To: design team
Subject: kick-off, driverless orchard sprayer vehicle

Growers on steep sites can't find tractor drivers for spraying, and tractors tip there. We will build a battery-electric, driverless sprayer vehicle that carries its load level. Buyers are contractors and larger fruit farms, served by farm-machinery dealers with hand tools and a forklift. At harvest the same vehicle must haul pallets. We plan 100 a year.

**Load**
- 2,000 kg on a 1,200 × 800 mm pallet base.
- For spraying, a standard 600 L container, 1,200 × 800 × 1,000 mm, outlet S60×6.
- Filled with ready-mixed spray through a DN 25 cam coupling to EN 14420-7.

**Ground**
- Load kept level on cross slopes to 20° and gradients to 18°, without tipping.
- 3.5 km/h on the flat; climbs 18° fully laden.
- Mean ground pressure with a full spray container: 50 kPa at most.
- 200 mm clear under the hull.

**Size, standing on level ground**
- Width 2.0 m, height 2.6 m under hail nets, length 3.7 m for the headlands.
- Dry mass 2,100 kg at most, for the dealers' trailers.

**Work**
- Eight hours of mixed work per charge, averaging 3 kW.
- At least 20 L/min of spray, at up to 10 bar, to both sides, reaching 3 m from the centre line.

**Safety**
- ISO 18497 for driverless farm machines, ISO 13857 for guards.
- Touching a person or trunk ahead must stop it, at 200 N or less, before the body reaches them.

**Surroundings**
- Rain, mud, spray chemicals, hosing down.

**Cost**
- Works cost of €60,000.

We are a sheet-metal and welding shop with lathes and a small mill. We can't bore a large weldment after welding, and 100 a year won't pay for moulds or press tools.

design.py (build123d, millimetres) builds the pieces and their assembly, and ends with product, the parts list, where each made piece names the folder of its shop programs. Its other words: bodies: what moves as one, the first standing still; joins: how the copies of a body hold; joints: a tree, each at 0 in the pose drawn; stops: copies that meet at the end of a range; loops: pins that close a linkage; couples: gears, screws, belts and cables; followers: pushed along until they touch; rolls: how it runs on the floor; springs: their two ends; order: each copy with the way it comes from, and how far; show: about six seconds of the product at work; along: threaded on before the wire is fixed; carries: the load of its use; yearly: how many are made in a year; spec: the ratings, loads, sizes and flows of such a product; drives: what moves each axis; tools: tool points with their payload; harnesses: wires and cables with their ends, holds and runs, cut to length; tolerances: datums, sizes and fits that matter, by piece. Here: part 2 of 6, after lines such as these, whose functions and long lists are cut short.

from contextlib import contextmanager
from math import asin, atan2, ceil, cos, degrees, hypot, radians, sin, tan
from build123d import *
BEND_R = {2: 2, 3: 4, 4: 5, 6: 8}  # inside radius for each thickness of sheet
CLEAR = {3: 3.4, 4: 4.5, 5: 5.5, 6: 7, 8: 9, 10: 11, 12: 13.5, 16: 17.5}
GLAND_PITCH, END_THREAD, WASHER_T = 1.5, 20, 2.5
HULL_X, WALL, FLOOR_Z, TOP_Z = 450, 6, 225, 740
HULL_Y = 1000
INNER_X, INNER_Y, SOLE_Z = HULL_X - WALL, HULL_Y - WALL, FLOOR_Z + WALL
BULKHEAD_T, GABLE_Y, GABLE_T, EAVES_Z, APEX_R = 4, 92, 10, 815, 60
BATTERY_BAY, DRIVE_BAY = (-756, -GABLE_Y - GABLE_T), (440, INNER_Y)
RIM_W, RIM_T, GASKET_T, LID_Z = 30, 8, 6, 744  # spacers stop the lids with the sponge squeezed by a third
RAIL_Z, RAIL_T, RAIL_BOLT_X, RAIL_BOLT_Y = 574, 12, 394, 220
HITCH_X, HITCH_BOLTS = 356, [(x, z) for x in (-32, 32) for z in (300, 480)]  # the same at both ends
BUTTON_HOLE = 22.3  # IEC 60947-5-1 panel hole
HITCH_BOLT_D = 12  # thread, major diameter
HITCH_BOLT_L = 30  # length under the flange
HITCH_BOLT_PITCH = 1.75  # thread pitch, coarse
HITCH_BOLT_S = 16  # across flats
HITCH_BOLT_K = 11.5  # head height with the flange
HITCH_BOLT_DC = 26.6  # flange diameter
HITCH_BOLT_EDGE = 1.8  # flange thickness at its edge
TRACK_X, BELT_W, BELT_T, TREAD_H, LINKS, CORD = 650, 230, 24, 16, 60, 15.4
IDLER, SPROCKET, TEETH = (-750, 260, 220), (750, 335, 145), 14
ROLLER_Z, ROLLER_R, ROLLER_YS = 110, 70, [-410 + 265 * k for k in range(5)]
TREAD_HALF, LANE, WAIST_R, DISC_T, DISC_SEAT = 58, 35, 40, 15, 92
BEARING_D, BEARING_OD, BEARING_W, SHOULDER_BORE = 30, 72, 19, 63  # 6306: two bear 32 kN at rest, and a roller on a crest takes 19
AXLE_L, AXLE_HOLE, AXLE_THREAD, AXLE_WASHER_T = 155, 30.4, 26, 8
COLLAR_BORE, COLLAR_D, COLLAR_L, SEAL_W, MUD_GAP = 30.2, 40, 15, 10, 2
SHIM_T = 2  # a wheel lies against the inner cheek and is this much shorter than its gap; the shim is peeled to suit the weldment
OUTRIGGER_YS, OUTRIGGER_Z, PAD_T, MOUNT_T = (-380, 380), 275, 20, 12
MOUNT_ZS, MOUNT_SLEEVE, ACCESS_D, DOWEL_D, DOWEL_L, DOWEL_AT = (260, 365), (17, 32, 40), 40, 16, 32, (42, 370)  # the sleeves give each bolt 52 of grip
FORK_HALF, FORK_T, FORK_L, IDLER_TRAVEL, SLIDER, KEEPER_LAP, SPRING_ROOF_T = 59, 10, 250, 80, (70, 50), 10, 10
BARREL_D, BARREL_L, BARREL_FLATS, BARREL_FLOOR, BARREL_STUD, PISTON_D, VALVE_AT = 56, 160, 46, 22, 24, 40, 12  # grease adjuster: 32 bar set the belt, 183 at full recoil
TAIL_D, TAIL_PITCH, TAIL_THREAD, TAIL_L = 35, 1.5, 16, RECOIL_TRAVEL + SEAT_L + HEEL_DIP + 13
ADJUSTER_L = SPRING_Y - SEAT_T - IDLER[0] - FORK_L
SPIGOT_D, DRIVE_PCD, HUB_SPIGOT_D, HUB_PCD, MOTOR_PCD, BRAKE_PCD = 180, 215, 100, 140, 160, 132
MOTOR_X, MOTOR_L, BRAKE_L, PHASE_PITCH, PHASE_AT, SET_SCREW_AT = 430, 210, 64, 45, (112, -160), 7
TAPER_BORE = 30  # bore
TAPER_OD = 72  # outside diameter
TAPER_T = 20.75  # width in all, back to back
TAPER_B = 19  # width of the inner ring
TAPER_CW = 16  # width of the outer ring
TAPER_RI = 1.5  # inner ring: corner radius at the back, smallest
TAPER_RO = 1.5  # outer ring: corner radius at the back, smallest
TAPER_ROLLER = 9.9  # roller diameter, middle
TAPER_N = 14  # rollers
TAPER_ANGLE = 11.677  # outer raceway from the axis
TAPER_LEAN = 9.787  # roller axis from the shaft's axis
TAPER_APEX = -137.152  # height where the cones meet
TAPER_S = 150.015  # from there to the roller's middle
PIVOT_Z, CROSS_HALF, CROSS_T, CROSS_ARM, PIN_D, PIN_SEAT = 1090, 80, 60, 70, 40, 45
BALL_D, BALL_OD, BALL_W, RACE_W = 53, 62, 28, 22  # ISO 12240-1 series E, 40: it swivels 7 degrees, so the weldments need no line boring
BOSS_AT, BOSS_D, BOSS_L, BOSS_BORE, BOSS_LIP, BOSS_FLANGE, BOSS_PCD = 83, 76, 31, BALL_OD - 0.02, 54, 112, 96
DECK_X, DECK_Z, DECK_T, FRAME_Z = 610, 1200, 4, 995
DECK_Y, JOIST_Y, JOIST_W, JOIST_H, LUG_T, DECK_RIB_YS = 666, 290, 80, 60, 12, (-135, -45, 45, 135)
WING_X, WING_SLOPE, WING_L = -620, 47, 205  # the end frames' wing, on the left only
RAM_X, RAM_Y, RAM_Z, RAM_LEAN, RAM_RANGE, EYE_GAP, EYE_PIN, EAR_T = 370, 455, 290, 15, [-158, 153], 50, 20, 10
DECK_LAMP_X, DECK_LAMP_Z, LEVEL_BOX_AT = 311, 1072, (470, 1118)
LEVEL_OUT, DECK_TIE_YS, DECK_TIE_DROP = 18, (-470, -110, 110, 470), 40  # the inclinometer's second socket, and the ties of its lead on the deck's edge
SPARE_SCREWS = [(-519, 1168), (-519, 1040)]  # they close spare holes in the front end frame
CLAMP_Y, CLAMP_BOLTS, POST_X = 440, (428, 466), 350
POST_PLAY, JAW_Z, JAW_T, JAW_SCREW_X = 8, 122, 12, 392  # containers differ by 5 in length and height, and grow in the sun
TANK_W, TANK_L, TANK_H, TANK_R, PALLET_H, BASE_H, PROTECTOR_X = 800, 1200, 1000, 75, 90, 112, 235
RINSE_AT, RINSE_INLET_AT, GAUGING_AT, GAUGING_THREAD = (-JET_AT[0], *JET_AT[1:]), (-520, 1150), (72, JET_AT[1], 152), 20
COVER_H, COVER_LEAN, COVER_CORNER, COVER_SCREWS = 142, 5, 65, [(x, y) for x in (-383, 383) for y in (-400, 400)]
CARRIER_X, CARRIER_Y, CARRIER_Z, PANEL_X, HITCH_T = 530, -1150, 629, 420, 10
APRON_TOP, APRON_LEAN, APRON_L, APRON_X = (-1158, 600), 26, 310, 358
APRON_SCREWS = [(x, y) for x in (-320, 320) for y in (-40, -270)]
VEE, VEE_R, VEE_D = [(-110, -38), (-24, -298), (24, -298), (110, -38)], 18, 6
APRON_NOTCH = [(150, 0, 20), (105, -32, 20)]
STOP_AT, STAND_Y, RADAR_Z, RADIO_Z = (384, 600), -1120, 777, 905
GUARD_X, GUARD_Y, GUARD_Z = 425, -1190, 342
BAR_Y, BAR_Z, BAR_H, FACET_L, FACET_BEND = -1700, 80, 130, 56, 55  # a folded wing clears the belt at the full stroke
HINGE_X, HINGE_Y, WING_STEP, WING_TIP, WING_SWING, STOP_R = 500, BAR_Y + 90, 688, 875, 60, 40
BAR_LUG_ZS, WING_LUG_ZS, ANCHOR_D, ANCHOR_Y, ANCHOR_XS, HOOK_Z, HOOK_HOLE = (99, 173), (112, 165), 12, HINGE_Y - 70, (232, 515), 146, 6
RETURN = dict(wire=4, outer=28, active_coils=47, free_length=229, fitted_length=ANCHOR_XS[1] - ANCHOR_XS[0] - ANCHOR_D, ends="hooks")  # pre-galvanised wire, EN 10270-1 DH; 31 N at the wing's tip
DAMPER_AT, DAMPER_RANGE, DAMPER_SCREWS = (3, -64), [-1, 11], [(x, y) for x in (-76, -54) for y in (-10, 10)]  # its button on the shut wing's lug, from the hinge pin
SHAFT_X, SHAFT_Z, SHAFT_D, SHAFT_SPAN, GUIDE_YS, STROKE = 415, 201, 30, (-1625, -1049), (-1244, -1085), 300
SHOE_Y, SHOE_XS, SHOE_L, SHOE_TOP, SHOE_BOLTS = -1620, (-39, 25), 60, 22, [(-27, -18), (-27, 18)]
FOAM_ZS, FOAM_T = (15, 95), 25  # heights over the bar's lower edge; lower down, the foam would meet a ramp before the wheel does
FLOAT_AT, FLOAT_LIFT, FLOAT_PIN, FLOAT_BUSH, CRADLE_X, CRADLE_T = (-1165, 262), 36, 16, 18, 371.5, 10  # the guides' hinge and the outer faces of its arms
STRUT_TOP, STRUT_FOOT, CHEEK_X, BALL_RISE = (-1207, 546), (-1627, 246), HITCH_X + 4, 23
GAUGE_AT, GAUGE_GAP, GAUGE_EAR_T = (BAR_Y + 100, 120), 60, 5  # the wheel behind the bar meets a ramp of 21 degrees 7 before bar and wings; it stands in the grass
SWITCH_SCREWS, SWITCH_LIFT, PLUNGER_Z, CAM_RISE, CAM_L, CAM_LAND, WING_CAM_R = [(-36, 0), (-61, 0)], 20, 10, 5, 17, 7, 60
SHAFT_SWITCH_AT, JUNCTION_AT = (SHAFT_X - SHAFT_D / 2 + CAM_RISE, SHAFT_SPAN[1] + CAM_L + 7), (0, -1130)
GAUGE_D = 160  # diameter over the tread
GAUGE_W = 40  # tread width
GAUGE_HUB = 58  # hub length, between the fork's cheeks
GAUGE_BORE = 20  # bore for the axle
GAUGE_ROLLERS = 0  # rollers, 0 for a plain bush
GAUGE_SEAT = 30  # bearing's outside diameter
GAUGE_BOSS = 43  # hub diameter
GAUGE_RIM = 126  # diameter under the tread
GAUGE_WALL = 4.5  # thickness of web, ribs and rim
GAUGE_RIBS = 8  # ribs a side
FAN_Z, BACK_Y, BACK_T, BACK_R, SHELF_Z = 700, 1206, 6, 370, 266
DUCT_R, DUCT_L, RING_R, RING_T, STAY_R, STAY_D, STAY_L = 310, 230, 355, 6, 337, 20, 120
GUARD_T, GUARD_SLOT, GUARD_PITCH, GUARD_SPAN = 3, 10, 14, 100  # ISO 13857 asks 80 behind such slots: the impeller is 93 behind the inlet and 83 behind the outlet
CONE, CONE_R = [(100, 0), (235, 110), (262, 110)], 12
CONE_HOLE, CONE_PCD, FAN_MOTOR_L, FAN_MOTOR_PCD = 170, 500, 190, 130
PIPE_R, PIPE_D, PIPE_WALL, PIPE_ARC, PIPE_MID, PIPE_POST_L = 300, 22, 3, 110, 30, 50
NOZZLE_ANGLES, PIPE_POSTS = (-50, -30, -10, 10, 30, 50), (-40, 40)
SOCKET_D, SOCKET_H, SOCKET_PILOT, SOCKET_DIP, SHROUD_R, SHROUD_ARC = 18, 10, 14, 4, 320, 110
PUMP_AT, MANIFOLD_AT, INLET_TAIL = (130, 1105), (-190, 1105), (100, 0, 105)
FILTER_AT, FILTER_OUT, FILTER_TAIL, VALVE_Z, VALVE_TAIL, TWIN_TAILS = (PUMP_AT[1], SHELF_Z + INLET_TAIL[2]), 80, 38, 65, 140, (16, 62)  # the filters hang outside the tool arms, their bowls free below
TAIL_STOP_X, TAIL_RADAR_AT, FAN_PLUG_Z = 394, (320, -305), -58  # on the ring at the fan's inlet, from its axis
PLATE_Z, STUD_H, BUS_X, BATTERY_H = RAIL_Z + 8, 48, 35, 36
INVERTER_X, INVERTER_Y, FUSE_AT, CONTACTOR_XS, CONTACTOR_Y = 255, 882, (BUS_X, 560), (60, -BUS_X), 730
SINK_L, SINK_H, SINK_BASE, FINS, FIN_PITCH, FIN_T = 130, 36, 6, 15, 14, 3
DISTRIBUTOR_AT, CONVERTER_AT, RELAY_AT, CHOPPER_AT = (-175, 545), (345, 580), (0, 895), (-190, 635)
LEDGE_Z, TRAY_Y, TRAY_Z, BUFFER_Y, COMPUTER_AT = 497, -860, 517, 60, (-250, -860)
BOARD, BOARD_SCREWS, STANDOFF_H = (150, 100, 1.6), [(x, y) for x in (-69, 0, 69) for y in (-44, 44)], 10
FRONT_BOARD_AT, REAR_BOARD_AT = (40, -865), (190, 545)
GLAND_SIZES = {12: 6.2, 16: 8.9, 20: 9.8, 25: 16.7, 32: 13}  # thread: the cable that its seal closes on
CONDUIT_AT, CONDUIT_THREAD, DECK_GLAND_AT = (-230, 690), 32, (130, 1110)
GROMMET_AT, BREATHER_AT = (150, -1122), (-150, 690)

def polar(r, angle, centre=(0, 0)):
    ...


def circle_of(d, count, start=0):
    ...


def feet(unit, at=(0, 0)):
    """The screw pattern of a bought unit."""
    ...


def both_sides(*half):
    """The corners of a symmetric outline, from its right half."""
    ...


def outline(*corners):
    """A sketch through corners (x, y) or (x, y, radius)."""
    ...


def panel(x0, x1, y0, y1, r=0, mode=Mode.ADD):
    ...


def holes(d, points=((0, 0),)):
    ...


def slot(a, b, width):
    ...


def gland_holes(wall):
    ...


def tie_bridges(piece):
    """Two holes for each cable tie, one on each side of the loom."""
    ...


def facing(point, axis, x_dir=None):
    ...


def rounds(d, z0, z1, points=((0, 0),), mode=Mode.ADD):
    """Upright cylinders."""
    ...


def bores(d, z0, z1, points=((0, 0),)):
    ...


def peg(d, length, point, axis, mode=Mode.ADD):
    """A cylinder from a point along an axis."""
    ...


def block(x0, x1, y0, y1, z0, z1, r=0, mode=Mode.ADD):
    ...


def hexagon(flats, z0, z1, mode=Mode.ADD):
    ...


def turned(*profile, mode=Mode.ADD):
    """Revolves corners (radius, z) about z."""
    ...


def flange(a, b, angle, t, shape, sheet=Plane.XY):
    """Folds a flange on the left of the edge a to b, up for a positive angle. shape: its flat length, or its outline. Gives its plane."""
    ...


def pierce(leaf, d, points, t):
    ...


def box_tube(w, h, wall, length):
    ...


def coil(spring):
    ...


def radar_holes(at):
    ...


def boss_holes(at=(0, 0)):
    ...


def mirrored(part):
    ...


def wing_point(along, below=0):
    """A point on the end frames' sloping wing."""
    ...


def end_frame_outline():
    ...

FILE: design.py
def make_front_end_frame():
    with BuildPart() as frame:
        with BuildSketch():
            hem = end_frame_outline()
            slot((-572, 1165), (-534, 1072), 22)
            slot((-466, 1165), (-498, 1100), 22)
            slot((-416, 1122), (-444, 1072), 22)
            slot((72, 1122), (56, 1076), 22)
            holes(CLEAR[6], SPARE_SCREWS)
            for s in (-1, 1):
                holes(22, [(s * DECK_LAMP_X, DECK_LAMP_Z)])
                holes(CLEAR[5], feet("lamp", (s * DECK_LAMP_X, DECK_LAMP_Z)))
            slot(LEVEL_BOX_AT, (LEVEL_BOX_AT[0] + LEVEL_OUT, LEVEL_BOX_AT[1]), 22)
            holes(CLEAR[5], feet("level", LEVEL_BOX_AT))
            holes(CLEAR[5], feet("box", LEVEL_BOX_AT))
            tie_bridges("Front end frame")
        extrude(amount=DECK_T)
        flange(*hem, -90, DECK_T, 30)
    return frame.part


def make_rear_end_frame():
    with BuildPart() as frame:
        with BuildSketch():
            hem = end_frame_outline()
            holes(12.3, [DECK_GLAND_AT])
            holes(CLEAR[6], feet("rinse", RINSE_INLET_AT))
            tie_bridges("Rear end frame")
        extrude(amount=DECK_T)
        flange(*hem, 90, DECK_T, 30)
    return frame.part


def make_deck_joist():
    return box_tube(JOIST_W, JOIST_H, 5, 2 * DECK_X - 20)


def make_deck_stringer():
    return box_tube(JOIST_H, JOIST_H, 4, DECK_Y - JOIST_Y - JOIST_W / 2)


def make_deck_tie():  # carries the stringers on between the joists
    return box_tube(JOIST_H, JOIST_H, 4, 2 * JOIST_Y - JOIST_W)


def make_deck_lug():
    y, top = JOIST_Y - JOIST_W / 2, DECK_Z - DECK_T - PIVOT_Z
    with BuildPart() as lug:
        with BuildSketch():
            add(outline(*both_sides((48, -APEX_R, 45), (72, top - 70, 20), (y, top - JOIST_H + 6), (y, top))))
            boss_holes()
            tie_bridges("Deck lug")
        extrude(amount=LUG_T)
    return lug.part


def make_deck_rib():  # under the pallet's middle foot
    with BuildPart() as rib:
        with BuildSketch():
            panel(-GABLE_Y, GABLE_Y, -40, 0)
        extrude(amount=EAR_T)
    return rib.part


def make_deck_ear():  # straddles a stringer
    x = JOIST_H / 2 + 0.1
    with BuildPart() as ear:
        with BuildSketch():
            add(outline(*both_sides((20, -25, 20), (45, 25, 20), (45, 95, 5), (x, 95), (x, 37))))
            holes(EYE_PIN)
        extrude(amount=EAR_T)
    return ear.part


def make_guard_web():  # backs the side guard
    with BuildPart() as web:
        extrude(outline((-DECK_X, DECK_Z - 69), (-DECK_X, DECK_Z - 10), wing_point(8, -BEND_R[2]), wing_point(WING_L - 10, -BEND_R[2]), wing_point(WING_L - 10, 12)), WALL)
    return web.part


def make_side_guard():
    y = DECK_Y + DECK_T - BEND_R[2]
    with BuildPart() as guard:
        with BuildSketch():
            Rectangle(WING_L, 2 * y)
        extrude(amount=2)
        for s in (-1, 1):
            end = flange((-s * WING_L / 2, s * y), (s * WING_L / 2, s * y), -90, 2, 26)
            pierce(end, CLEAR[6], [(40, 15), (WING_L - 40, 15)], 2)
        flange((-WING_L / 2, 6 - y), (-WING_L / 2, y - 6), WING_SLOPE - 90, 2, 20)
    return guard.part


def make_level_box():  # covers the inclinometer
    x, y = 71, 67
    with BuildPart() as box:
        with BuildSketch():
            Rectangle(2 * x, 2 * y)
            SlotArc(Edge.make_three_point_arc((-38, -46), (0, -30), (38, -46)), 8, mode=Mode.SUBTRACT)
            holes(CLEAR[5], feet("box"))
        extrude(amount=2)
        for s in (-1, 1):
            flange((s * (1 - x), s * y), (s * (x - 1), s * y), -90, 2, 37.5)
            flange((s * x, s * (y - 1)), (s * x, s * (1 - y)), -90, 2, 37.5)
    return box.part


def make_pallet_clamp():
    x, foot = TANK_W / 2, 6 + BEND_R[6]
    with BuildPart() as clamp:
        extrude(outline((x + 1, foot), (x + 88, foot), (x + 80, JAW_Z, 6), (x + 1, JAW_Z)), 6)
        sole = flange((x + 88, foot), (x + 1, foot), -90, 6, 52)
        pierce(sole, CLEAR[12], [(x + 88 - u, 30) for u in CLAMP_BOLTS], 6)
    return clamp.part


def make_clamp_jaw():  # its screw presses the cage's foot ring down
    with BuildPart() as jaw:
        block(-9, 74, -15, 15, 0, JAW_T, 4)
        bores(8, 0, JAW_T)
    return jaw.part


def make_pallet_post():
    with BuildPart() as post:
        extrude(outline((0, 0), (55, 0), (30, 135, 6), (12, 135, 6), (0, BASE_H)), 15)
    return post.part


def make_lashing_plate():
    with BuildPart() as plate:
        with BuildSketch():
            add(outline((-45, 0), (45, 0), (45, 170, 10), (-45, 170, 18)))
            slot((-15, 140), (15, 140), 18)
        extrude(amount=10)
    return plate.part


def make_tank_cover():
    x, y, c, bend = TANK_W / 2 - 18, TANK_L / 2 - 18, COVER_CORNER, 90 - COVER_LEAN
    corners = both_sides((x - c, y), (x, y - c), (x, c - y), (x - c, -y))
    wall = (COVER_H - 2 * (2 + BEND_R[2])) / sin(radians(bend))
    with BuildPart() as cover:
        with BuildSketch():
            add(outline(*corners))
            holes(280)  # over the filler cap
        extrude(amount=2)
        for a, b in zip(corners, corners[1:] + corners[:1]):
            heading = degrees(atan2(b[1] - a[1], b[0] - a[0]))
            w, flare = hypot(b[0] - a[0], b[1] - a[1]) - 1, 5.5
            side = flange(polar(0.5, heading, a), polar(-0.5, heading, b), -bend, 2, [(w + flare, wall), (-flare, wall)])
            if a[0] == b[0]:
                flange((-flare, wall), (w + flare, wall), bend - 180, 2, 26, side)
        bores(8.75, 2 - COVER_H, 4 - COVER_H, COVER_SCREWS)
    return cover.part


# ---------------------------------------------------------------- Bumper and carrier

def hitch_foot():
    with BuildPart() as foot:
        with BuildSketch():
            panel(-54, 54, SOLE_Z, 560, 8)
            holes(CLEAR[12] + 1, HITCH_BOLTS)
        extrude(amount=HITCH_T)
    return foot.part


def make_carrier_foot():
    return hitch_foot()


def make_carrier_cheek():  # the guide plate lies against its sole, and against the slope ahead of it at full lift
    knee, back, sole = polar(APRON_L, 270 - APRON_LEAN, APRON_TOP), -HULL_Y - HITCH_T, SOLE_Z + 8
    heel = FLOAT_AT[0] - (FLOAT_AT[1] - sole) * tan(radians(FLOAT_LIFT / 2))
    toe = polar(78, 180 - FLOAT_LIFT, (heel, sole))
    with BuildPart() as cheek:
        with BuildSketch():
            add(outline((back, sole), (back, CARRIER_Z - 3), (CARRIER_Y + 3, CARRIER_Z - 3, 6), (CARRIER_Y + 3, 570), (APRON_TOP[0], 570), APRON_TOP, knee, (knee[0] + 4, toe[1], 5), (*toe, 10), (heel, sole, 30)))
            holes(FLOAT_PIN, [FLOAT_AT])
            holes(44, [(-1072, 590)])
            holes(110, [(-1115, 400)])
        extrude(amount=8)
    return cheek.part


def make_guide_plate():  # with its two arms it is the cradle, which lets the bumper ride up over rising ground
    x, tip, edge = SHAFT_X + 42, GUIDE_YS[0] - 41, FLOAT_AT[0] - 50
    with BuildPart() as plate:
        with BuildSketch():
            add(outline(*both_sides((CRADLE_X - CRADLE_T, edge, 1), (CRADLE_X - CRADLE_T, tip), (x, tip, 6), (x, -HULL_Y - HITCH_T - 4, 6))))
            for s in (-1, 1):
                holes(CLEAR[8], [p for y in GUIDE_YS for p in feet("guide", (s * SHAFT_X, y))])
                holes(4, [(s * (SHAFT_SWITCH_AT[0] + u), SHAFT_SWITCH_AT[1]) for u, _ in SWITCH_SCREWS])
                panel(s * 60, s * 280, -1125, -1060, 25, Mode.SUBTRACT)
            holes(22, [JUNCTION_AT])
            holes(CLEAR[5], feet("junction", JUNCTION_AT))
            tie_bridges("Guide plate")
        extrude(amount=8)
    return plate.part


def make_cradle_arm():  # carries the gas spring's upper end, so that the stroke is the same at any lift
    sole, tip, (y, z) = SOLE_Z + 8, GUIDE_YS[0] - 36, STRUT_TOP
    with BuildPart() as arm:
        with BuildSketch():
            add(outline((tip, sole), (SHAFT_SPAN[1], sole), (SHAFT_SPAN[1], sole + 12), (FLOAT_AT[0] + 27, sole + 29, 20), (y + 16, z + 16, 14), (y - 15, z + 16, 14), (y - 35, sole + 55, 40), (tip, sole + 16)))
            holes(FLOAT_BUSH, [FLOAT_AT])
            holes(8, [STRUT_TOP])
        extrude(amount=CRADLE_T)
    return arm.part


def make_strut_lug():
    y, z = STRUT_FOOT
    with BuildPart() as lug:
        with BuildSketch():
            add(outline((y - 25, BAR_LUG_ZS[1] + 6), (y + 32, BAR_LUG_ZS[1] + 6), (y + 13, z + 14, 10), (y - 13, z + 14, 10)))
            holes(8, [STRUT_FOOT])
        extrude(amount=CRADLE_T)
    return lug.part


def stand_bolts():
    return [(x, STAND_Y + 45) for x in (-70, 70)]


def make_carrier_head():
    y, drop = CARRIER_Y + 3 + BEND_R[3], CARRIER_Z - 3 - BEND_R[3]
    face = both_sides((CARRIER_X, drop - 270, 6), (PANEL_X, drop - 270, 6), (PANEL_X, drop - 575, 6))
    with BuildPart() as head:
        with BuildSketch():
            panel(-CARRIER_X, CARRIER_X, y, -HULL_Y - 30)
            holes(CLEAR[8], stand_bolts())
            holes(20, [GROMMET_AT])
        extrude(amount=3)
        front = flange((CARRIER_X, y), (-CARRIER_X, y), -90, 3, [(CARRIER_X + x, v, r) for x, v, r in face])
        pierce(front, BUTTON_HOLE, [(CARRIER_X + s * STOP_AT[0], drop - STOP_AT[1]) for s in (-1, 1)], 3)
    return head.part


def make_apron_bar():
    with BuildPart() as bar:
        with BuildSketch():
            Rectangle(2 * CHEEK_X - 16, 30)
            holes(8, [(x, 0) for x in {x for x, _ in APRON_SCREWS}])
        extrude(amount=12)
    return bar.part


def make_apron():
    with BuildPart() as apron:
        with BuildSketch():
            add(outline(*both_sides((APRON_X, -APRON_L), (APRON_X, 0), *APRON_NOTCH)))
            holes(10, APRON_SCREWS)
        extrude(amount=3)
        flange((APRON_X, -APRON_L), (-APRON_X, -APRON_L), -APRON_LEAN, 3, 48)
    return apron.part


def make_apron_rod():
    with BuildPart() as rod:
        with BuildLine() as path:
            FilletPolyline(*VEE, radius=VEE_R)
        with BuildSketch(Plane(path.wire() @ 0, z_dir=path.wire() % 0)):
            Circle(VEE_D / 2)
        sweep(path=path.wire())
    return rod.part


def make_right_track_guard():
    with BuildPart() as guard:
        extrude(outline((0, 0), (0, -81, 5), (185, -81, 5), (185, -34, 5), (305, -34, 5), (305, 0)), 3)
        flange((0, 0), (305, 0), -FACET_BEND, 3, (CARRIER_Y - GUARD_Y - 3 - BEND_R[3] * (1 - cos(radians(FACET_BEND)))) / sin(radians(FACET_BEND)))
    return guard.part


def make_left_track_guard():
    return mirrored(make_right_track_guard())


def make_guard_rib():
    with BuildPart() as rib:
        with BuildSketch():
            Rectangle(90, CARRIER_Y - GUARD_Y - 3)
        extrude(amount=6)
    return rib.part


def make_guard_brace():  # ties the side panel to the cheek
    y = CARRIER_Y + 3
    with BuildPart() as brace:
        extrude(outline((CHEEK_X, y + 38), (CHEEK_X + 26, y + 38, 10), (CHEEK_X + 40, y), (CARRIER_X - 6, y), (CARRIER_X - 6, y + 20), (CHEEK_X + 45, -HULL_Y - HITCH_T), (CHEEK_X, -HULL_Y - HITCH_T)), 6)
    return brace.part


def make_bumper_bar():
    x, low, notch = HINGE_X - 3, 3 + BEND_R[3], GAUGE_GAP / 2
    with BuildPart() as bar:
        with BuildSketch():
            panel(-x, x, low, BAR_H)
        extrude(amount=3)
        flange((-x, BAR_H), (x, BAR_H), -FACET_BEND, 3, FACET_L)
        flange((x, low), (-x, low), -90, 3, [(2 * x, 50), (x + notch, 50), (x + notch, 14, 5), (x - notch, 14, 5), (x - notch, 50), (0, 50)])
    return bar.part


def make_gauge_ear():
    (y, z), face, sole = GAUGE_AT, BAR_Y + 3, BAR_Z + 3
    with BuildPart() as ear:
        with BuildSketch():
            add(outline((face, sole + 6), (face + 6, sole), (face + 54, sole), (y + 24, z - 18, 18), (y + 24, z + 20, 18), (face + 12, BAR_Z + BAR_H - 4), (face, BAR_Z + BAR_H - 4)))
            holes(GAUGE_BORE, [GAUGE_AT])
        extrude(amount=GAUGE_EAR_T)
    return ear.part


def make_right_wing():
    step, tip, low = WING_STEP - HINGE_X, WING_TIP - HINGE_X, 3 + BEND_R[3]
    with BuildPart() as wing:
        extrude(outline((3, low), (tip, low), (tip, 103), (step + 5, 103), (step + 5, 96, 2), (step, 96, 2), (step, BAR_H), (3, BAR_H)), 3)
        flange((3, BAR_H), (step, BAR_H), -FACET_BEND, 3, FACET_L)
        flange((step + 5, 103), (tip, 103), -90, 3, 25)
        flange((tip, low), (3, low), -90, 3, [(tip - 3, 50), (0, 50, 20)])
    return wing.part


def make_left_wing():
    return mirrored(make_right_wing())


def foam_face(width):
    with BuildPart() as face:
        block(-width / 2, width / 2, *FOAM_ZS, 0, FOAM_T)
    return face.part


def make_bar_foam():
    return foam_face(2 * (HINGE_X - 3))


def make_wing_foam():
    return foam_face(WING_TIP - HINGE_X - 3)


def bar_lug(upper):
    """Drawn about the hinge pin."""
    face, inner = BAR_Y + 3 - HINGE_Y, ANCHOR_XS[0] - 16 - HINGE_X
    with BuildPart() as lug:
        with BuildSketch():
            add(outline((inner, face), (-4, face), (-4, -45, 10), (20, -20, 15), (20, 22, 18), *([(-155, 22, 10), (inner, face + 36, 10)] if upper else [(inner, 22, 10)])))
            holes(12, [(0, 0), (-STOP_R, 0)])
            if upper:
                holes(10, [(SHAFT_X + x - HINGE_X, SHOE_Y + y - HINGE_Y) for x, y in SHOE_BOLTS])
            else:
                holes(4, [(CAM_RISE - WING_CAM_R + u, 0) for u, _ in SWITCH_SCREWS])
                holes(4, [(DAMPER_AT[0] + u, DAMPER_AT[1] + v) for u, v in DAMPER_SCREWS])
                tie_bridges("Lower bar lug")
        extrude(amount=6)
    return lug.part


def make_upper_bar_lug():
    return bar_lug(True)


def make_lower_bar_lug():
    return bar_lug(False)


def make_wing_lug():  # the slot's ends are the wing's two stops, and the rim is the cam of its switch
    face = BAR_Y + 3 - HINGE_Y
    with BuildPart() as lug:
        with BuildSketch():
            add(outline((3, face), (150, face), (150, face + 15), (25, 15, 20), polar(WING_CAM_R, 105), polar(WING_CAM_R, 164), (CAM_RISE + 2 - WING_CAM_R, 3), (CAM_RISE + 2 - WING_CAM_R, -18, 8), (3, -30, 10)))
            with BuildLine():
                rim_ = CenterArc((0, 0), WING_CAM_R, 105, 59)
                Polyline(rim_ @ 1, (0, 0), rim_ @ 0)
            make_face()
            holes(14)
            SlotArc(Edge.make_three_point_arc(*(polar(STOP_R, 180 - a) for a in (0.3, WING_SWING / 2, WING_SWING - 0.3))), 12.5, mode=Mode.SUBTRACT)
        extrude(amount=6)
    return lug.part


def anchor(levels):  # a return spring hooks through it
    with BuildPart() as pin:
        rounds(ANCHOR_D, 0, levels[1] - levels[0] - 6)
        peg(HOOK_HOLE, ANCHOR_D, (0, -ANCHOR_D / 2, HOOK_Z - levels[0] - 6), (0, 1, 0), Mode.SUBTRACT)
    return pin.part


def make_bar_anchor():
    return anchor(BAR_LUG_ZS)


def make_wing_anchor():
    return anchor(WING_LUG_ZS)


def make_return_spring():
    return coil(RETURN)


def make_bumper_shaft():  # 30 h6
    length = SHAFT_SPAN[1] - SHAFT_SPAN[0]
    with BuildPart() as shaft:
        rounds(SHAFT_D, 0, length)
        bores(8, 0, END_THREAD)
        bores(8, length - END_THREAD, length)
    return shaft.part


def make_shaft_shoe():  # drawn about the shaft's axis; the left one lies the other way up
    with BuildPart() as shoe:
        block(*SHOE_XS, -SHOE_L / 2, SHOE_L / 2, -SHOE_TOP, SHOE_TOP)
        with Locations(facing((0, SHOE_L / 2, 0), (0, 1, 0))):
            CounterSinkHole(SHAFT_D / 2 + 0.01, SHAFT_D / 2 + 0.5, SHOE_Y + SHOE_L / 2 - SHAFT_SPAN[0], 90)
            Hole(CLEAR[8] / 2)
        bores(CLEAR[8], -SHOE_TOP, SHOE_TOP, SHOE_BOLTS)
    return shoe.part


def make_stop_plate():  # ends the outward travel
    with BuildPart() as plate:
        with BuildSketch():
            panel(-SHAFT_D / 2, 32, -16, 16, 8)
            holes(CLEAR[8])
        extrude(amount=4)
    return plate.part


def make_switch_cam():  # its cone forces the switch open, and the shaft's side keeps it so
    r = SHAFT_D / 2
    with BuildPart() as cone:
        turned((CLEAR[8] / 2, 0), (r, 0), (r, CAM_LAND), (r - CAM_RISE - 1, CAM_L), (CLEAR[8] / 2, CAM_L))
    return cone.part


def make_shaft_buffer():
    with BuildPart() as ring:
        with BuildSketch():
            Circle(21)
            holes(SHAFT_D + 0.5)
        extrude(amount=10)
    return ring.part


def make_radar_stand():
    z = CARRIER_Z + 4 + BEND_R[4]
    with BuildPart() as stand:
        with BuildSketch():
            add(outline(*both_sides((96, z), (96, RADIO_Z + 65, 8))))
            for s in (-1, 1):
                panel(s * 11, s * 78, z + 16, RADAR_Z - 52, 5, Mode.SUBTRACT)
            holes(CLEAR[5], feet("radar", (0, RADAR_Z)) + feet("radio", (0, RADIO_Z)))
            holes(22, [(0, RADAR_Z)])
        extrude(amount=4)
        sole = flange((96, z), (-96, z), -90, 4, 65)
        pierce(sole, CLEAR[8], [(96 - x, y - STAND_Y - BEND_R[4]) for x, y in stand_bolts()], 4)
    return stand.part


# ---------------------------------------------------------------- Air-blast kit

def make_tool_foot():
    return hitch_foot()


def make_tool_arm():
    with BuildPart() as arm:
        with BuildSketch():
            add(outline((HULL_Y + HITCH_T, SHELF_Z - 16), (BACK_Y - BACK_T, SHELF_Z - 16), (BACK_Y - BACK_T, FAN_Z + 60), (BACK_Y - 30, FAN_Z + 60, 10), (HULL_Y + HITCH_T, 540)))
            slot((1110, 455), (1110, 540), 84)
            holes(36, [FILTER_AT])
            holes(CLEAR[8], feet("filter", FILTER_AT))
        extrude(amount=6)
    return arm.part


def make_pump_shelf():
    with BuildPart() as shelf:
        with BuildSketch():
            panel(3 - HITCH_X, HITCH_X - 3, HULL_Y + HITCH_T, BACK_Y - BACK_T)
            holes(6, feet("pump", PUMP_AT) + feet("manifold", MANIFOLD_AT))
            for x, half in ((MANIFOLD_AT[0], 75), (-15, 40), (PUMP_AT[0], 55), (280, 45)):  # spray and rain drain through
                panel(x - half, x + half, PUMP_AT[1] - 50, PUMP_AT[1] + 50, 15, Mode.SUBTRACT)
        extrude(amount=6)
    return shelf.part


def pipe_posts():
    return [(s * x, z) for s in (-1, 1) for x, z in (polar(PIPE_R, PIPE_MID + a) for a in PIPE_POSTS)]


def make_fan_back_plate():
    with BuildPart() as plate:
        with BuildSketch():
            Circle(BACK_R)
            add(outline(*both_sides((BACK_R, SHELF_Z - FAN_Z - 26, 15), (BACK_R, 0))))
            holes(90)
            holes(CLEAR[8], circle_of(FAN_MOTOR_PCD, 4, 45) + circle_of(2 * STAY_R, 6, 30) + pipe_posts())
            holes(5, circle_of(CONE_PCD, 6))
            holes(30, [polar(PIPE_R, a) for a in (PIPE_MID, 180 - PIPE_MID)])
            gland_holes("back plate")
            tie_bridges("Fan back plate")
        extrude(amount=BACK_T)
    return plate.part


def make_deflector():
    (r0, _), (r1, h), (r2, _) = CONE
    shift = 2 * tan(atan2(h, r1 - r0) / 2)
    with BuildPart() as cone:
        turned((CONE_HOLE / 2, 0), (r0, 0, CONE_R), (r1, h, CONE_R), (r2, h), (r2, h - 2), (r1 + shift, h - 2, CONE_R - 2), (r0 + shift, -2, CONE_R + 2), (CONE_HOLE / 2, -2))
        bores(6, h - 3, h, circle_of(CONE_PCD, 6))
    return cone.part


def make_fan_duct():
    with BuildPart() as duct:
        with BuildSketch():
            Circle(DUCT_R + 2)
            holes(2 * DUCT_R)
        extrude(amount=DUCT_L)
    return duct.part


def make_air_shroud():  # shuts the outlet toward the ground
    with BuildPart() as shroud:
        with BuildSketch(Plane.XZ.rotated((0, 0, 90 - SHROUD_ARC))):
            panel(SHROUD_R, SHROUD_R + 2, 0, STAY_L - 5)
        revolve(axis=Axis.Z, revolution_arc=SHROUD_ARC)
    return shroud.part


def make_duct_ring():
    with BuildPart() as ring:
        with BuildSketch():
            Circle(RING_R)
            holes(2 * DUCT_R + 4.4)
            holes(CLEAR[8], circle_of(2 * STAY_R, 6, 30))
            holes(6, circle_of(2 * STAY_R, 6))
        extrude(amount=RING_T)
    return ring.part


def make_tail_ring():  # its ears carry a stop button on each side and the rear radar
    (x, z), edge = TAIL_RADAR_AT, TAIL_STOP_X + 32
    with BuildPart() as ring:
        with BuildSketch():
            Circle(RING_R)
            add(outline(*both_sides((DUCT_R - 40, -200), (edge - 22, -175, 25), (edge, 35, 25), (DUCT_R, 90))))
            add(outline((-x - 66, z - 24, 10), (66 - x, z - 24, 10), (130 - x, z + 24), (40 - x, z + 120), (-x - 66, z + 24, 10)))
            holes(2 * DUCT_R + 4.4)
            holes(6, circle_of(2 * STAY_R, 6))
            holes(CLEAR[8], circle_of(2 * STAY_R, 6, 30))
            holes(BUTTON_HOLE, [(s * TAIL_STOP_X, 0) for s in (-1, 1)])
            radar_holes((-x, z))
            tie_bridges("Tail ring")
        extrude(amount=RING_T)
    return ring.part


def make_duct_stay():
    with BuildPart() as stay:
        rounds(STAY_D, 0, STAY_L)
        bores(8, 0, END_THREAD)
        bores(8, STAY_L - END_THREAD, STAY_L)
    return stay.part


def slotted_disc(first_r):
    with BuildSketch(mode=Mode.PRIVATE) as sector:
        for r in range(first_r, DUCT_R, GUARD_PITCH):
            count, spoke, tie_ = ceil((radians(60) * r - 14) / GUARD_SPAN), degrees(4 / r), degrees((GUARD_SLOT / 2 + 2) / r)
            arc = (60 - 2 * spoke) / count
            for k in range(count):
                SlotArc(Edge.make_three_point_arc(*(polar(r, spoke + k * arc + a) for a in (tie_, arc / 2, arc - tie_))), GUARD_SLOT)
    Circle(RING_R)
    with PolarLocations(0, 6):
        add(sector.sketch, mode=Mode.SUBTRACT)
    holes(CLEAR[6], circle_of(2 * STAY_R, 6))


def make_fan_guard():
    with BuildPart() as guard:
        with BuildSketch():
            slotted_disc(60)
        extrude(amount=GUARD_T)
    return guard.part


def make_outlet_guard():
    with BuildPart() as guard:
        with BuildSketch():
            slotted_disc(102)
            holes(CONE_HOLE)
            holes(STAY_D + 2, circle_of(2 * STAY_R, 6, 30))
        extrude(amount=GUARD_T)
    return guard.part


def make_nozzle_pipe():
    with BuildPart() as pipe:
        with BuildSketch(Plane.XZ.rotated((0, 0, -PIPE_ARC / 2))):
            with Locations((PIPE_R, 0)):
                Circle(PIPE_D / 2)
            holes(PIPE_D - 2 * PIPE_WALL, [(PIPE_R, 0)])
        revolve(axis=Axis.Z, revolution_arc=PIPE_ARC)
        with Locations(*[facing((*polar(PIPE_R + PIPE_D / 2, a), 0), (*polar(1, a), 0), (0, 0, 1)) for a in NOZZLE_ANGLES], facing((PIPE_R, 0, -PIPE_D / 2), (0, 0, -1))):
            Hole(SOCKET_PILOT / 2, PIPE_D / 2)
    return pipe.part


def make_pipe_socket():  # M10 x 1, with a flat face for the sealing ring
    r = SOCKET_PILOT / 2 - 0.05
    with BuildPart() as socket:
        turned((5, -SOCKET_DIP), (r, -SOCKET_DIP), (r, 0), (SOCKET_D / 2, 0), (SOCKET_D / 2, SOCKET_H), (5, SOCKET_H))
    return socket.part


def make_pipe_cap():
    with BuildPart() as cap:
        rounds(PIPE_D, 0, 2)
    return cap.part


def make_pipe_post():
    with BuildPart() as post:
        rounds(16, 0, PIPE_POST_L)
        bores(8, 0, END_THREAD)
    return post.part


# ---------------------------------------------------------------- Carriers of the electrics

def plate_units():
    """What stands on the cooling plate."""
    return [("inverter", (-INVERTER_X, INVERTER_Y)), ("inverter", (INVERTER_X, INVERTER_Y)), ("fuse", FUSE_AT), *(("contactor", (x, CONTACTOR_Y)) for x in CONTACTOR_XS),
            ("distributor", DISTRIBUTOR_AT), ("converter", CONVERTER_AT), ("relay", RELAY_AT)]


def rail_bolts(bay):
    return [(i * RAIL_BOLT_X, sum(bay) / 2 + j * RAIL_BOLT_Y) for i in (-1, 1) for j in (-1, 1)]


def board_screws(at):
    return [(at[0] + x, at[1] + y) for x, y in BOARD_SCREWS]


def sink_screws():
    return [p for s in (-1, 1) for p in feet("sink", (s * INVERTER_X, INVERTER_Y))]


def sink_profile():
    fins = [(k - FINS // 2) * FIN_PITCH for k in range(FINS)]
    comb = [(x + k * FIN_T / 2, y) for x in fins for k, y in ((-1, SINK_BASE), (-1, SINK_H), (1, SINK_H), (1, SINK_BASE))]
    return [(comb[-1][0], 0), *reversed(comb[1:-1]), (comb[0][0], 0)]

def make_heat_sink():  # under each inverter, bedded in heat paste, its fins along the air's way
    with BuildPart() as sink:
        extrude(outline(*sink_profile()), SINK_L / 2, both=True)
        for x, z in feet("sink"):
            peg(CLEAR[5], SINK_BASE, (x, 0, z), (0, 1, 0), Mode.SUBTRACT)
    return sink.part


def make_cooling_plate():
    with BuildPart() as plate:
        with BuildSketch():
            panel(-411, 411, DRIVE_BAY[0] + 38, DRIVE_BAY[1] - 38, 10)
            for s in (-1, 1):
                panel(s * 105, s * 345, 700, 808, 20, Mode.SUBTRACT)  # the motors' cables pass here
            holes(CLEAR[12], rail_bolts(DRIVE_BAY))
            holes(5, [p for unit, at in plate_units() for p in feet(unit, at)] + sink_screws() + feet("chopper", CHOPPER_AT))
            holes(3, board_screws(REAR_BOARD_AT))
            tie_bridges("Cooling plate")
        extrude(amount=PLATE_Z - RAIL_Z)
    return plate.part


def make_electronics_tray():
    with BuildPart() as tray:
        with BuildSketch():
            panel(-411, 411, TRAY_Y - 82, TRAY_Y + 82)
            holes(CLEAR[6], [(i * RAIL_BOLT_X, TRAY_Y + j * BUFFER_Y) for i in (-1, 1) for j in (-1, 1)])
            holes(CLEAR[5], feet("computer", COMPUTER_AT))
            holes(3, board_screws(FRONT_BOARD_AT))
            tie_bridges("Electronics tray")
        extrude(amount=3)
        for s in (-1, 1):
            flange((-s * 411, TRAY_Y + s * 82), (s * 411, TRAY_Y + s * 82), -90, 3, 14)
    return tray.part


def make_controller_board():
    with BuildPart() as board:
        with BuildSketch():
            RectangleRounded(*BOARD[:2], 3)
            holes(3.2, BOARD_SCREWS)
        extrude(amount=BOARD[2])
    return board.part


# ---------------------------------------------------------------- Standard parts

FLATS = {4: 7, 5: 8, 6: 10, 8: 13, 10: 16, 12: 18, 16: 24, 24: 36}


def cap_screw(d, length):
    head, key = {3: (5.5, 2.5), 4: (7, 3), 5: (8.5, 4), 6: (10, 5), 8: (13, 6), 12: (18, 10)}[d]
    with BuildPart() as screw:
        turned((0, -length), (d / 2, -length), (d / 2, 0), (head / 2, 0), (head / 2, 0.9 * d), (head / 2 - 0.1 * d, d), (0, d))
        hexagon(key, 0.45 * d, d, Mode.SUBTRACT)
    return screw.part


def button_screw(d, length):
    head, key = {6: (10.5, 4), 8: (14, 5)}[d]
    with BuildPart() as screw:
        turned((0, -length), (d / 2, -length), (d / 2, 0), (head / 2, 0), (head / 2, 0.1 * d), (0.36 * head, 0.42 * d, d / 2), (0.4 * d, 0.55 * d), (0, 0.55 * d))
        hexagon(key, 0.22 * d, d, Mode.SUBTRACT)
    return screw.part


def hex_bolt(d, length):
    with BuildPart() as bolt:
        hexagon(FLATS[d], 0, {8: 5.3, 12: 7.5, 16: 10}[d])
        rounds(d, -length, 0)
    return bolt.part


def lock_nut(d):
    metal, high = {4: (3.2, 5), 5: (4.7, 6.2), 6: (5.2, 7), 8: (6.8, 9.2), 10: (8.4, 11.4), 12: (10.8, 14.4), 16: (14.8, 19.6)}[d]
    with BuildPart() as nut:
        hexagon(FLATS[d], 0, metal)
        rounds(0.88 * FLATS[d], metal, high)
        bores(d, 0, high)
    return nut.part


def make_frame_dowel():
    r = DOWEL_D / 2 + 0.008
    with BuildPart() as dowel:
        turned((0, 0), (r - 1, 0), (r, 3), (r, DOWEL_L), (0, DOWEL_L))
        bores(8, DOWEL_L - 12, DOWEL_L)
    return dowel.part


def make_set_screw():
    with BuildPart() as screw:
        rounds(3, -5, 0)
        hexagon(1.5, -2, 0, Mode.SUBTRACT)
    return screw.part


def make_clinch_nut():
    with BuildPart() as nut:
        turned((3, -0.9), (4.37, -0.9), (4.37, 0), (5.5, 0), (5.5, 4), (3, 4))
    return nut.part


def shoulder_screw(d, grip, thread, tail, head, high):
    r = d / 2 - 0.02
    with BuildPart() as screw:
        turned((0, -grip - tail), (thread / 2, -grip - tail), (thread / 2, -grip), (r - 0.5, -grip), (r, 0.5 - grip), (r, 0), (head / 2, 0), (head / 2, high), (0, high))
        hexagon(d / 2, high / 3, high, Mode.SUBTRACT)
    return screw.part


def make_actuator_pin():
    return shoulder_screw(EYE_PIN, EYE_GAP + 2 * EAR_T, 16, 22, 30, 14)


def make_wing_pin():
    return shoulder_screw(12, 80, 10, 16, 18, 9)


def make_float_pin():
    return shoulder_screw(FLOAT_PIN, 20, 12, 18, 24, 11)


def make_gauge_pin():
    return shoulder_screw(GAUGE_BORE - 0.2, GAUGE_GAP + 2 * GAUGE_EAR_T, 16, 22, 30, 14)


def make_gauge_centre():
    inside = GAUGE_RIM / 2 - GAUGE_WALL
    with BuildPart() as centre:
        with Locations((0, 0, GAUGE_HUB / 2)):
            Cylinder(GAUGE_RIM / 2, GAUGE_W)
            Cylinder(inside, GAUGE_W, mode=Mode.SUBTRACT)
            Cylinder(inside + 0.1, GAUGE_WALL)  # web
            with PolarLocations((inside + GAUGE_BOSS / 2) / 2, GAUGE_RIBS):
                Box(inside - GAUGE_BOSS / 2 + 2, GAUGE_WALL * 0.8, GAUGE_W * 0.75)
            Cylinder(GAUGE_BOSS / 2, GAUGE_HUB)
            Cylinder(GAUGE_SEAT / 2, GAUGE_HUB, mode=Mode.SUBTRACT)
    return centre.part


def make_gauge_tread():
    with BuildPart() as tread:
        with Locations((0, 0, GAUGE_HUB / 2)):
            Cylinder(GAUGE_D / 2, GAUGE_W)
            fillet(tread.edges(), GAUGE_W * 0.16)
            Cylinder(GAUGE_RIM / 2, GAUGE_W, mode=Mode.SUBTRACT)
    return tread.part


def make_gauge_bearing():
    deep = 1.5 if GAUGE_ROLLERS else 0  # the rollers' ends show in a groove
    middle, r = (GAUGE_SEAT + GAUGE_BORE) / 4, (GAUGE_SEAT - GAUGE_BORE) / 4 - 0.6
    with BuildPart() as bearing:
        with Locations((0, 0, GAUGE_HUB / 2)):
            Cylinder(GAUGE_SEAT / 2, GAUGE_HUB)
            if GAUGE_ROLLERS:
                Cylinder(middle + r, GAUGE_HUB, mode=Mode.SUBTRACT)
                Cylinder(middle + r, GAUGE_HUB - 2 * deep)
                with PolarLocations(middle, GAUGE_ROLLERS):
                    Cylinder(r, GAUGE_HUB - 1)
            Cylinder(GAUGE_BORE / 2, GAUGE_HUB, mode=Mode.SUBTRACT)
    return bearing.part


def sleeve(bore, outer, length, collar=0, collar_t=0):
    with BuildPart() as ring:
        rounds(outer, 0, length)
        if collar:
            rounds(collar, -collar_t, 0)
        bores(bore, -collar_t, length)
    return ring.part


def make_wheel_bearing_inner():
    return sleeve(BEARING_D, 44.6, BEARING_W)


def make_wheel_bearing_outer():
    return sleeve(45.2, BEARING_OD, BEARING_W)


def make_taper_outer_ring():
    slope = tan(radians(TAPER_ANGLE))
    with BuildPart() as ring:
        Cylinder(TAPER_OD / 2, TAPER_CW, align=(Align.CENTER, Align.CENTER, Align.MIN))
        fillet(ring.edges().filter_by(GeomType.CIRCLE).sort_by(Axis.Z)[0], TAPER_RO)
        Cone(0.04 - TAPER_APEX * slope, 0.04 + (TAPER_CW - TAPER_APEX) * slope, TAPER_CW, align=(Align.CENTER, Align.CENTER, Align.MIN), mode=Mode.SUBTRACT)
    return ring.part


def make_taper_inner_ring():
    half = radians(TAPER_ANGLE - TAPER_LEAN)  # the roller's own taper
    slope = tan(radians(TAPER_LEAN) - half)
    long = 0.68 * TAPER_B
    low, high = TAPER_T - 0.87 * TAPER_B, TAPER_T - 0.19 * TAPER_B  # the raceway lies between two ribs
    r_low, r_high = (low - TAPER_APEX) * slope + 0.05, (high - TAPER_APEX) * slope + 0.05
    cage = (TAPER_BORE + TAPER_OD) / 4 + 0.2 * TAPER_ROLLER
    flare = 0.41 * TAPER_B * tan(radians(TAPER_LEAN))
    with BuildPart() as ring:
        with Locations((0, 0, (low + high) / 2)):
            Cone(cage - flare, cage + flare, 0.82 * TAPER_B)
            Cone(cage - flare - 0.12 * TAPER_ROLLER, cage + flare - 0.12 * TAPER_ROLLER, 0.82 * TAPER_B, mode=Mode.SUBTRACT)
        with Locations(*[Rot(0, 0, 360 * k / TAPER_N) * Pos(0, 0, TAPER_APEX) * Rot(0, TAPER_LEAN, 0) * Pos(0, 0, TAPER_S) for k in range(TAPER_N)]):
            Cone((TAPER_S - long / 2) * tan(half), (TAPER_S + long / 2) * tan(half), long)
        with BuildSketch(Plane.XZ):
            Polygon((TAPER_BORE / 2, TAPER_T - TAPER_B), (r_low + 0.12 * TAPER_ROLLER, TAPER_T - TAPER_B), (r_low + 0.12 * TAPER_ROLLER, low), (r_low, low), (r_high, high),
                    (r_high + 0.35 * TAPER_ROLLER, high), (r_high + 0.35 * TAPER_ROLLER, TAPER_T), (TAPER_BORE / 2, TAPER_T), align=None)
        revolve(axis=Axis.Z)
        fillet(ring.edges().filter_by(GeomType.CIRCLE).group_by(Axis.Z)[-1].sort_by(SortBy.RADIUS)[0], TAPER_RI)
    return ring.part


def make_wheel_shim():
    return sleeve(BEARING_D + 0.2, 42, SHIM_T)


def make_pivot_bearing_inner():
    with BuildPart() as ball:
        Sphere(BALL_D / 2)
        rounds(BALL_OD, -BALL_W / 2, BALL_W / 2, mode=Mode.INTERSECT)
        bores(PIN_D, -BALL_W, BALL_W)
    return ball.part


def make_pivot_bearing_outer():
    with BuildPart() as ring:
        rounds(BALL_OD, -RACE_W / 2, RACE_W / 2)
        Sphere(BALL_D / 2 + 0.03, mode=Mode.SUBTRACT)
    return ring.part


def make_pivot_shim():  # peeled to suit the weldment's width
    return sleeve(PIN_D + 0.2, 50, BOSS_AT - CROSS_HALF)


def make_wing_bush():
    return sleeve(12.04, 14.045, 6, 20, 1)


def make_wing_spacer():
    return sleeve(12.3, 20, WING_LUG_ZS[0] - BAR_LUG_ZS[0] - 7)


def make_float_bush():
    return sleeve(FLOAT_PIN + 0.06, FLOAT_BUSH + 0.045, CRADLE_T, 24, 1)


def make_impeller_washer():
    return sleeve(8.4, 36, 3)


def make_wheel_seal():
    with BuildPart() as seal:
        add(sleeve(COLLAR_D, BEARING_OD + 0.1, SEAL_W))
        turned((24, 0), (33, 0), (33, 7), (24, 7), mode=Mode.SUBTRACT)  # packed with grease
    return seal.part


def make_washer():
    return sleeve(13, 24, WASHER_T)


def make_hitch_bolt_bolt():
    up = (Align.CENTER, Align.CENTER, Align.MIN)
    with BuildPart() as bolt:
        with BuildSketch():
            RegularPolygon(HITCH_BOLT_S / 2, 6, major_radius=False)
        extrude(amount=HITCH_BOLT_K)
        Cone(0.475 * HITCH_BOLT_S + 1.732 * HITCH_BOLT_K, 0.475 * HITCH_BOLT_S, HITCH_BOLT_K, align=up, mode=Mode.INTERSECT)  # takes the top corners off
        Cylinder(HITCH_BOLT_DC / 2, HITCH_BOLT_EDGE, align=up)
        with Locations((0, 0, HITCH_BOLT_EDGE)):
            Cone(HITCH_BOLT_DC / 2, HITCH_BOLT_S / 2, 0.22 * (HITCH_BOLT_DC - HITCH_BOLT_S), align=up)  # the flange slopes up to the flats
        with Locations((0, 0, HITCH_BOLT_PITCH - HITCH_BOLT_L)):
            Cylinder(HITCH_BOLT_D / 2, HITCH_BOLT_L - HITCH_BOLT_PITCH, align=up)
        with Locations((0, 0, -HITCH_BOLT_L)):
            Cone(HITCH_BOLT_D / 2 - 0.7 * HITCH_BOLT_PITCH, HITCH_BOLT_D / 2, HITCH_BOLT_PITCH, align=up)
    return bolt.part


def make_cage_nut():
    with BuildPart() as nut:
        add(sleeve(TAIL_D, 50, 11))
        with PolarLocations(25, 4):
            Box(5, 6, 22, mode=Mode.SUBTRACT)
    return nut.part


def make_grease_valve():  # undone by a turn, it lets the grease out and the idler back
    with BuildPart() as valve:
        turned((0, -10), (5, -10), (5, 0), (7, 0), (7, 30), (3, 30), (2.3, 35), (3.25, 37.5), (2, 40), (0, 40))
        hexagon(17, 18, 30)
    return valve.part


def standoff(d, flats, length, stud):
    with BuildPart() as post:
        hexagon(flats, 0, length)
        rounds(d, -stud, 0)
        bores(d, length - 2.4 * d, length)
    return post.part


def make_board_standoff():
    return standoff(3, 5.5, STANDOFF_H, 6)


def make_box_standoff():
    return standoff(5, 8, 40, 12)


def make_mast_stay():
    return standoff(5, 8, -HULL_Y - STAND_Y, 12)


def make_switch_spacer():
    return sleeve(4.3, 8, SWITCH_LIFT)


def make_lid_spacer():
    return sleeve(6.4, 12, LID_Z - TOP_Z)


def gland_nut(size):
    with BuildPart() as nut:
        hexagon(size + 5, 0, 4)
        bores(size, 0, 4)
    return nut.part


def make_breather():
    with BuildPart() as plug_:
        hexagon(17, 0, 7)
        rounds(12, -10, 0)
        bores(7, -10, 4)
    return plug_.part


def make_tray_buffer():
    with BuildPart() as buffer:
        rounds(25, 0, TRAY_Z - LEDGE_Z)
        rounds(6, -10, 0)
        bores(6, 10, TRAY_Z - LEDGE_Z)
    return buffer.part


def make_deck_buffer():  # the deck meets it half a degree past its full roll
    with BuildPart() as buffer:
        turned((0, -20), (4, -20), (4, 0), (25, 0), (25, 5), (17, 66, 16), (0, 66))
    return buffer.part


def make_grommet():
    with BuildPart() as grommet:
        turned((7, -2), (13, -2), (13, 0), (10, 0), (10, 3), (13, 3), (13, 5), (7, 5))
    return grommet.part


def gland(size):
    """Drawn with its seal closed on the cable."""
    flats = size + 4
    with BuildPart() as body:
        turned((0, -8), (size / 2, -8), (size / 2, 0), (size / 2, 18), (size / 2 - 2, 22), (0, 22))
        hexagon(flats, 0, 4)
        hexagon(flats, 8, 17)
        bores(GLAND_SIZES[size], -8, 22)
    return body.part


def make_conduit_gland():  # its socket takes the conduit; drawn with its seal closed on both cables
    with BuildPart() as body:
        rounds(CONDUIT_THREAD, -8, 0)
        hexagon(41, 0, 6)
        rounds(40, 6, 22)
        bores(31, 3, 22)
        bores(17.8, -8, 3)
    return body.part


# ---------------------------------------------------------------- Track drives and belts

def belt_line(offset_):
    """The belt's run at a distance outside its running face, from the top of the sprocket round the rear."""
    sprocket, roller, idler = [((y, z), r + offset_) for y, z, r in (SPROCKET, (ROLLER_YS[-1], ROLLER_Z, ROLLER_R), IDLER)]
    dy, dz = sprocket[0][0] - roller[0][0], sprocket[0][1] - roller[0][1]
    leave = degrees(atan2(dz, dy) - asin((sprocket[1] - roller[1]) / hypot(dy, dz))) - 90
    arcs = [[polar(r, a, c) for a in (a0, (a0 + a1) / 2, a1)] for (c, r), a0, a1 in ((sprocket, 90, leave), (roller, leave, -90), (idler, -90, -270))]
    return [e for arc, after in zip(arcs, arcs[1:] + arcs[:1]) for e in (Edge.make_three_point_arc(*arc), Edge.make_line(arc[2], after[0]))]


def belt_places(phase):
    """A place on the running face for each link: x along the belt, y outward."""
    edges, places = belt_line(CORD), []
    for k in range(LINKS):
        along = (k + phase) * sum(e.length for e in edges) / LINKS
        for edge in edges:
            if along <= edge.length:
                places.append(Plane(edge @ (along / edge.length), x_dir=edge % (along / edge.length), z_dir=(0, 0, 1)).location * Pos(0, -CORD))
                break
            along -= edge.length
    return places


def make_rubber_track():
    top = BELT_T + TREAD_H
    tread = outline((-21, BELT_T - 6), (21, BELT_T - 6), (13, top), (-13, top))
    horn = outline((-17, 4), (-8, -26), (8, -26), (17, 4))
    window = outline((-25, -6), (25, -6), (13, BELT_T + 2), (-13, BELT_T + 2))
    bars, gaps = belt_places(0), belt_places(0.5)
    with BuildPart() as belt:
        extrude(Face(Wire(belt_line(BELT_T)), [Wire(belt_line(0))]), BELT_W / 2, both=True)
        extrude([(p * Pos(Z=z) * tread).face() for places, z in ((bars, 14), (gaps, -BELT_W / 2)) for p in places], BELT_W / 2 - 14)  # staggered bars
        extrude([(p * Pos(Z=z) * horn).face() for p in bars for z in (14, -30)], 16)  # guide horns
        extrude([(p * window).face() for p in gaps], 13, both=True, mode=Mode.SUBTRACT)
        extrude(Face(Wire(belt_line(top))), BELT_W, both=True, mode=Mode.INTERSECT)
    return belt.part


def make_gearbox_case():  # z = 0 on the hull's ring
    back = MOTOR_X - HULL_X - PAD_T
    with BuildPart() as case:
        turned((55, back), (88.5, back), (88.5, -18), (SPIGOT_D / 2 - 0.03, -17), (SPIGOT_D / 2 - 0.03, 0), (122, 0), (122, 15), (90, 15, 3), (90, 70), (84, 78), (84, 107),
               (60.1, 107), (60.1, 10), (20.1, 10), (20.1, back + 40.1), (25.1, back + 40.1), (25.1, back + 29.9), (20.1, back + 29.9), (20.1, back + 4), (55, back + 4))
        bores(CLEAR[12], 0, 15, circle_of(DRIVE_PCD, 8, 22.5))
        bores(8, back, back + 18, circle_of(MOTOR_PCD, 4, 45))
    return case.part


HUB_FACE = TRACK_X - LANE - DISC_T - HULL_X - PAD_T


def make_gearbox_hub():
    r = HUB_SPIGOT_D / 2 - 0.15
    with BuildPart() as hub:
        turned((0, 10.5), (60, 10.5), (60, 107.5), (87, 107.5), (87, HUB_FACE), (r, HUB_FACE), (r, HUB_FACE + 97), (r - 2, HUB_FACE + 99), (38, HUB_FACE + 99), (38, HUB_FACE), (0, HUB_FACE))
        rounds(56, HUB_FACE, HUB_FACE + 8)
        hexagon(24, HUB_FACE + 8, HUB_FACE + 24)  # screwed in, this cap frees the hub for towing
        bores(12, 107.5, HUB_FACE, circle_of(HUB_PCD, 8, 22.5))
    return hub.part


def key(z0, z1, mode=Mode.ADD):
    """DIN 6885 key 8 x 7 on a 25 shaft, or its way in a hub."""
    block(-4, 4, 0, 15.5 if mode == Mode.ADD else 15.8, z0, z1, mode=mode)


def make_gearbox_input():  # z = 0 on the motor's flange
    with BuildPart() as sun:
        rounds(40, 5, 50.3)
        rounds(50, 30, 40)  # runs in the input bearing
        bores(25, 5, 46)
        key(5, 46, Mode.SUBTRACT)
    return sun.part


def make_track_motor_stator():
    with BuildPart() as motor:
        turned((12.6, 3), (54.97, 3), (54.97, 0), (88.5, 0), (88.5, -12), (63, -12), (63, 24 - MOTOR_L), (75, 24 - MOTOR_L), (75, -MOTOR_L), (12.6, -MOTOR_L),
               (12.6, -175), (40.6, -175), (40.6, -35), (12.6, -35))
        with Locations((0, 0, -108)), PolarLocations(66, 20):
            Box(10, 4, 156)  # cooling fins
        block(-14, 14, 60, 96, PHASE_AT[1] - 50, PHASE_AT[1] + 60)
        for k in (-1, 0, 1):
            z = PHASE_AT[1] + k * PHASE_PITCH
            block(-4, 0, 90, PHASE_AT[0] + 10, z - 10, z + 10)
            peg(8, 14, (0, PHASE_AT[0], z), (1, 0, 0))
        bores(CLEAR[8], -12, 0, circle_of(MOTOR_PCD, 4, 45))
        bores(6, -MOTOR_L, 20 - MOTOR_L, circle_of(BRAKE_PCD, 3, 30))
    return motor.part


def make_track_motor_rotor():
    with BuildPart() as rotor:
        turned((0, 45), (11.5, 45), (12.5, 44), (12.5, -35.3), (40, -35.3), (40, -174.7), (12.5, -174.7), (12.5, -MOTOR_L - 40), (5, -MOTOR_L - 40), (5, -MOTOR_L - BRAKE_L - 20), (0, -MOTOR_L - BRAKE_L - 20))
        key(8, 42)
        key(-MOTOR_L - 33, -MOTOR_L - 10)
    return rotor.part


def make_brake_body():  # z = 0 on the motor's tail
    with BuildPart() as brake:
        turned((23, 0), (74, 0), (74, 9), (72, 9), (72, 27), (74, 27), (74, BRAKE_L - 2), (72, BRAKE_L), (23, BRAKE_L), (23, 19.1), (58.5, 19.1), (58.5, 8.9), (23, 8.9))
        bores(6.4, 0, BRAKE_L, circle_of(BRAKE_PCD, 3, 30))
        bores(5, BRAKE_L - 12, BRAKE_L, circle_of(76, 2))
        peg(12, 12, (0, 70, 45), (0, 1, 0))
    return brake.part


def make_brake_disc():
    with BuildPart() as disc:
        turned((12.5, 9), (58, 9), (58, 19), (21, 19), (21, 34), (12.5, 34))
        key(9, 34, Mode.SUBTRACT)
    return disc.part


def make_encoder_body():
    with BuildPart() as encoder:
        block(-46, 46, -10, 10, 0, 3, 6)
        rounds(58, 0, 30)
        peg(12, 14, (0, 27, 18), (0, 1, 0))
        bores(20.2, 0, 22)
        peg(7, 30, (0, 0, SET_SCREW_AT), (0, 1, 0), Mode.SUBTRACT)
        bores(CLEAR[5], 0, 3, circle_of(76, 2))
    return encoder.part


def make_encoder_hub():
    with BuildPart() as hub:
        add(sleeve(10, 20, 21.8))
        peg(3, 10, (0, 0, SET_SCREW_AT), (0, 1, 0), Mode.SUBTRACT)
    return hub.part


def make_adjuster_barrel():  # z = 0 on the spring seat
    with BuildPart() as barrel:
        rounds(BARREL_STUD, -BARREL_STUD, 0)
        hexagon(BARREL_FLATS, 0, BARREL_FLOOR)
        rounds(BARREL_D, BARREL_FLOOR - 2, BARREL_L)
        bores(PISTON_D + 0.1, BARREL_FLOOR, BARREL_L)
        peg(10, 12, (0, BARREL_FLATS / 2, VALVE_AT), (0, -1, 0), Mode.SUBTRACT)
        peg(4, BARREL_FLATS / 2, (0, BARREL_FLATS / 2, VALVE_AT), (0, -1, 0), Mode.SUBTRACT)
        bores(6, VALVE_AT - 4, BARREL_FLOOR)
    return barrel.part


def make_adjuster_piston():
    with BuildPart() as piston:
        rounds(PISTON_D, BARREL_FLOOR + IDLER_TRAVEL + 1, ADJUSTER_L)
        bores(12, ADJUSTER_L - AXLE_THREAD, ADJUSTER_L)
    return piston.part


# ---------------------------------------------------------------- Actuators and gas springs

def ram_eye(z, way):
    peg(52, 16, (0, -8, z), (0, 1, 0))
    block(-12, 12, -8, 8, *sorted((z + way * 20, z + way * 62)))
    with Locations((0, 0, z)):
        Sphere(20.05, rotation=(90, 0, 0), mode=Mode.SUBTRACT)
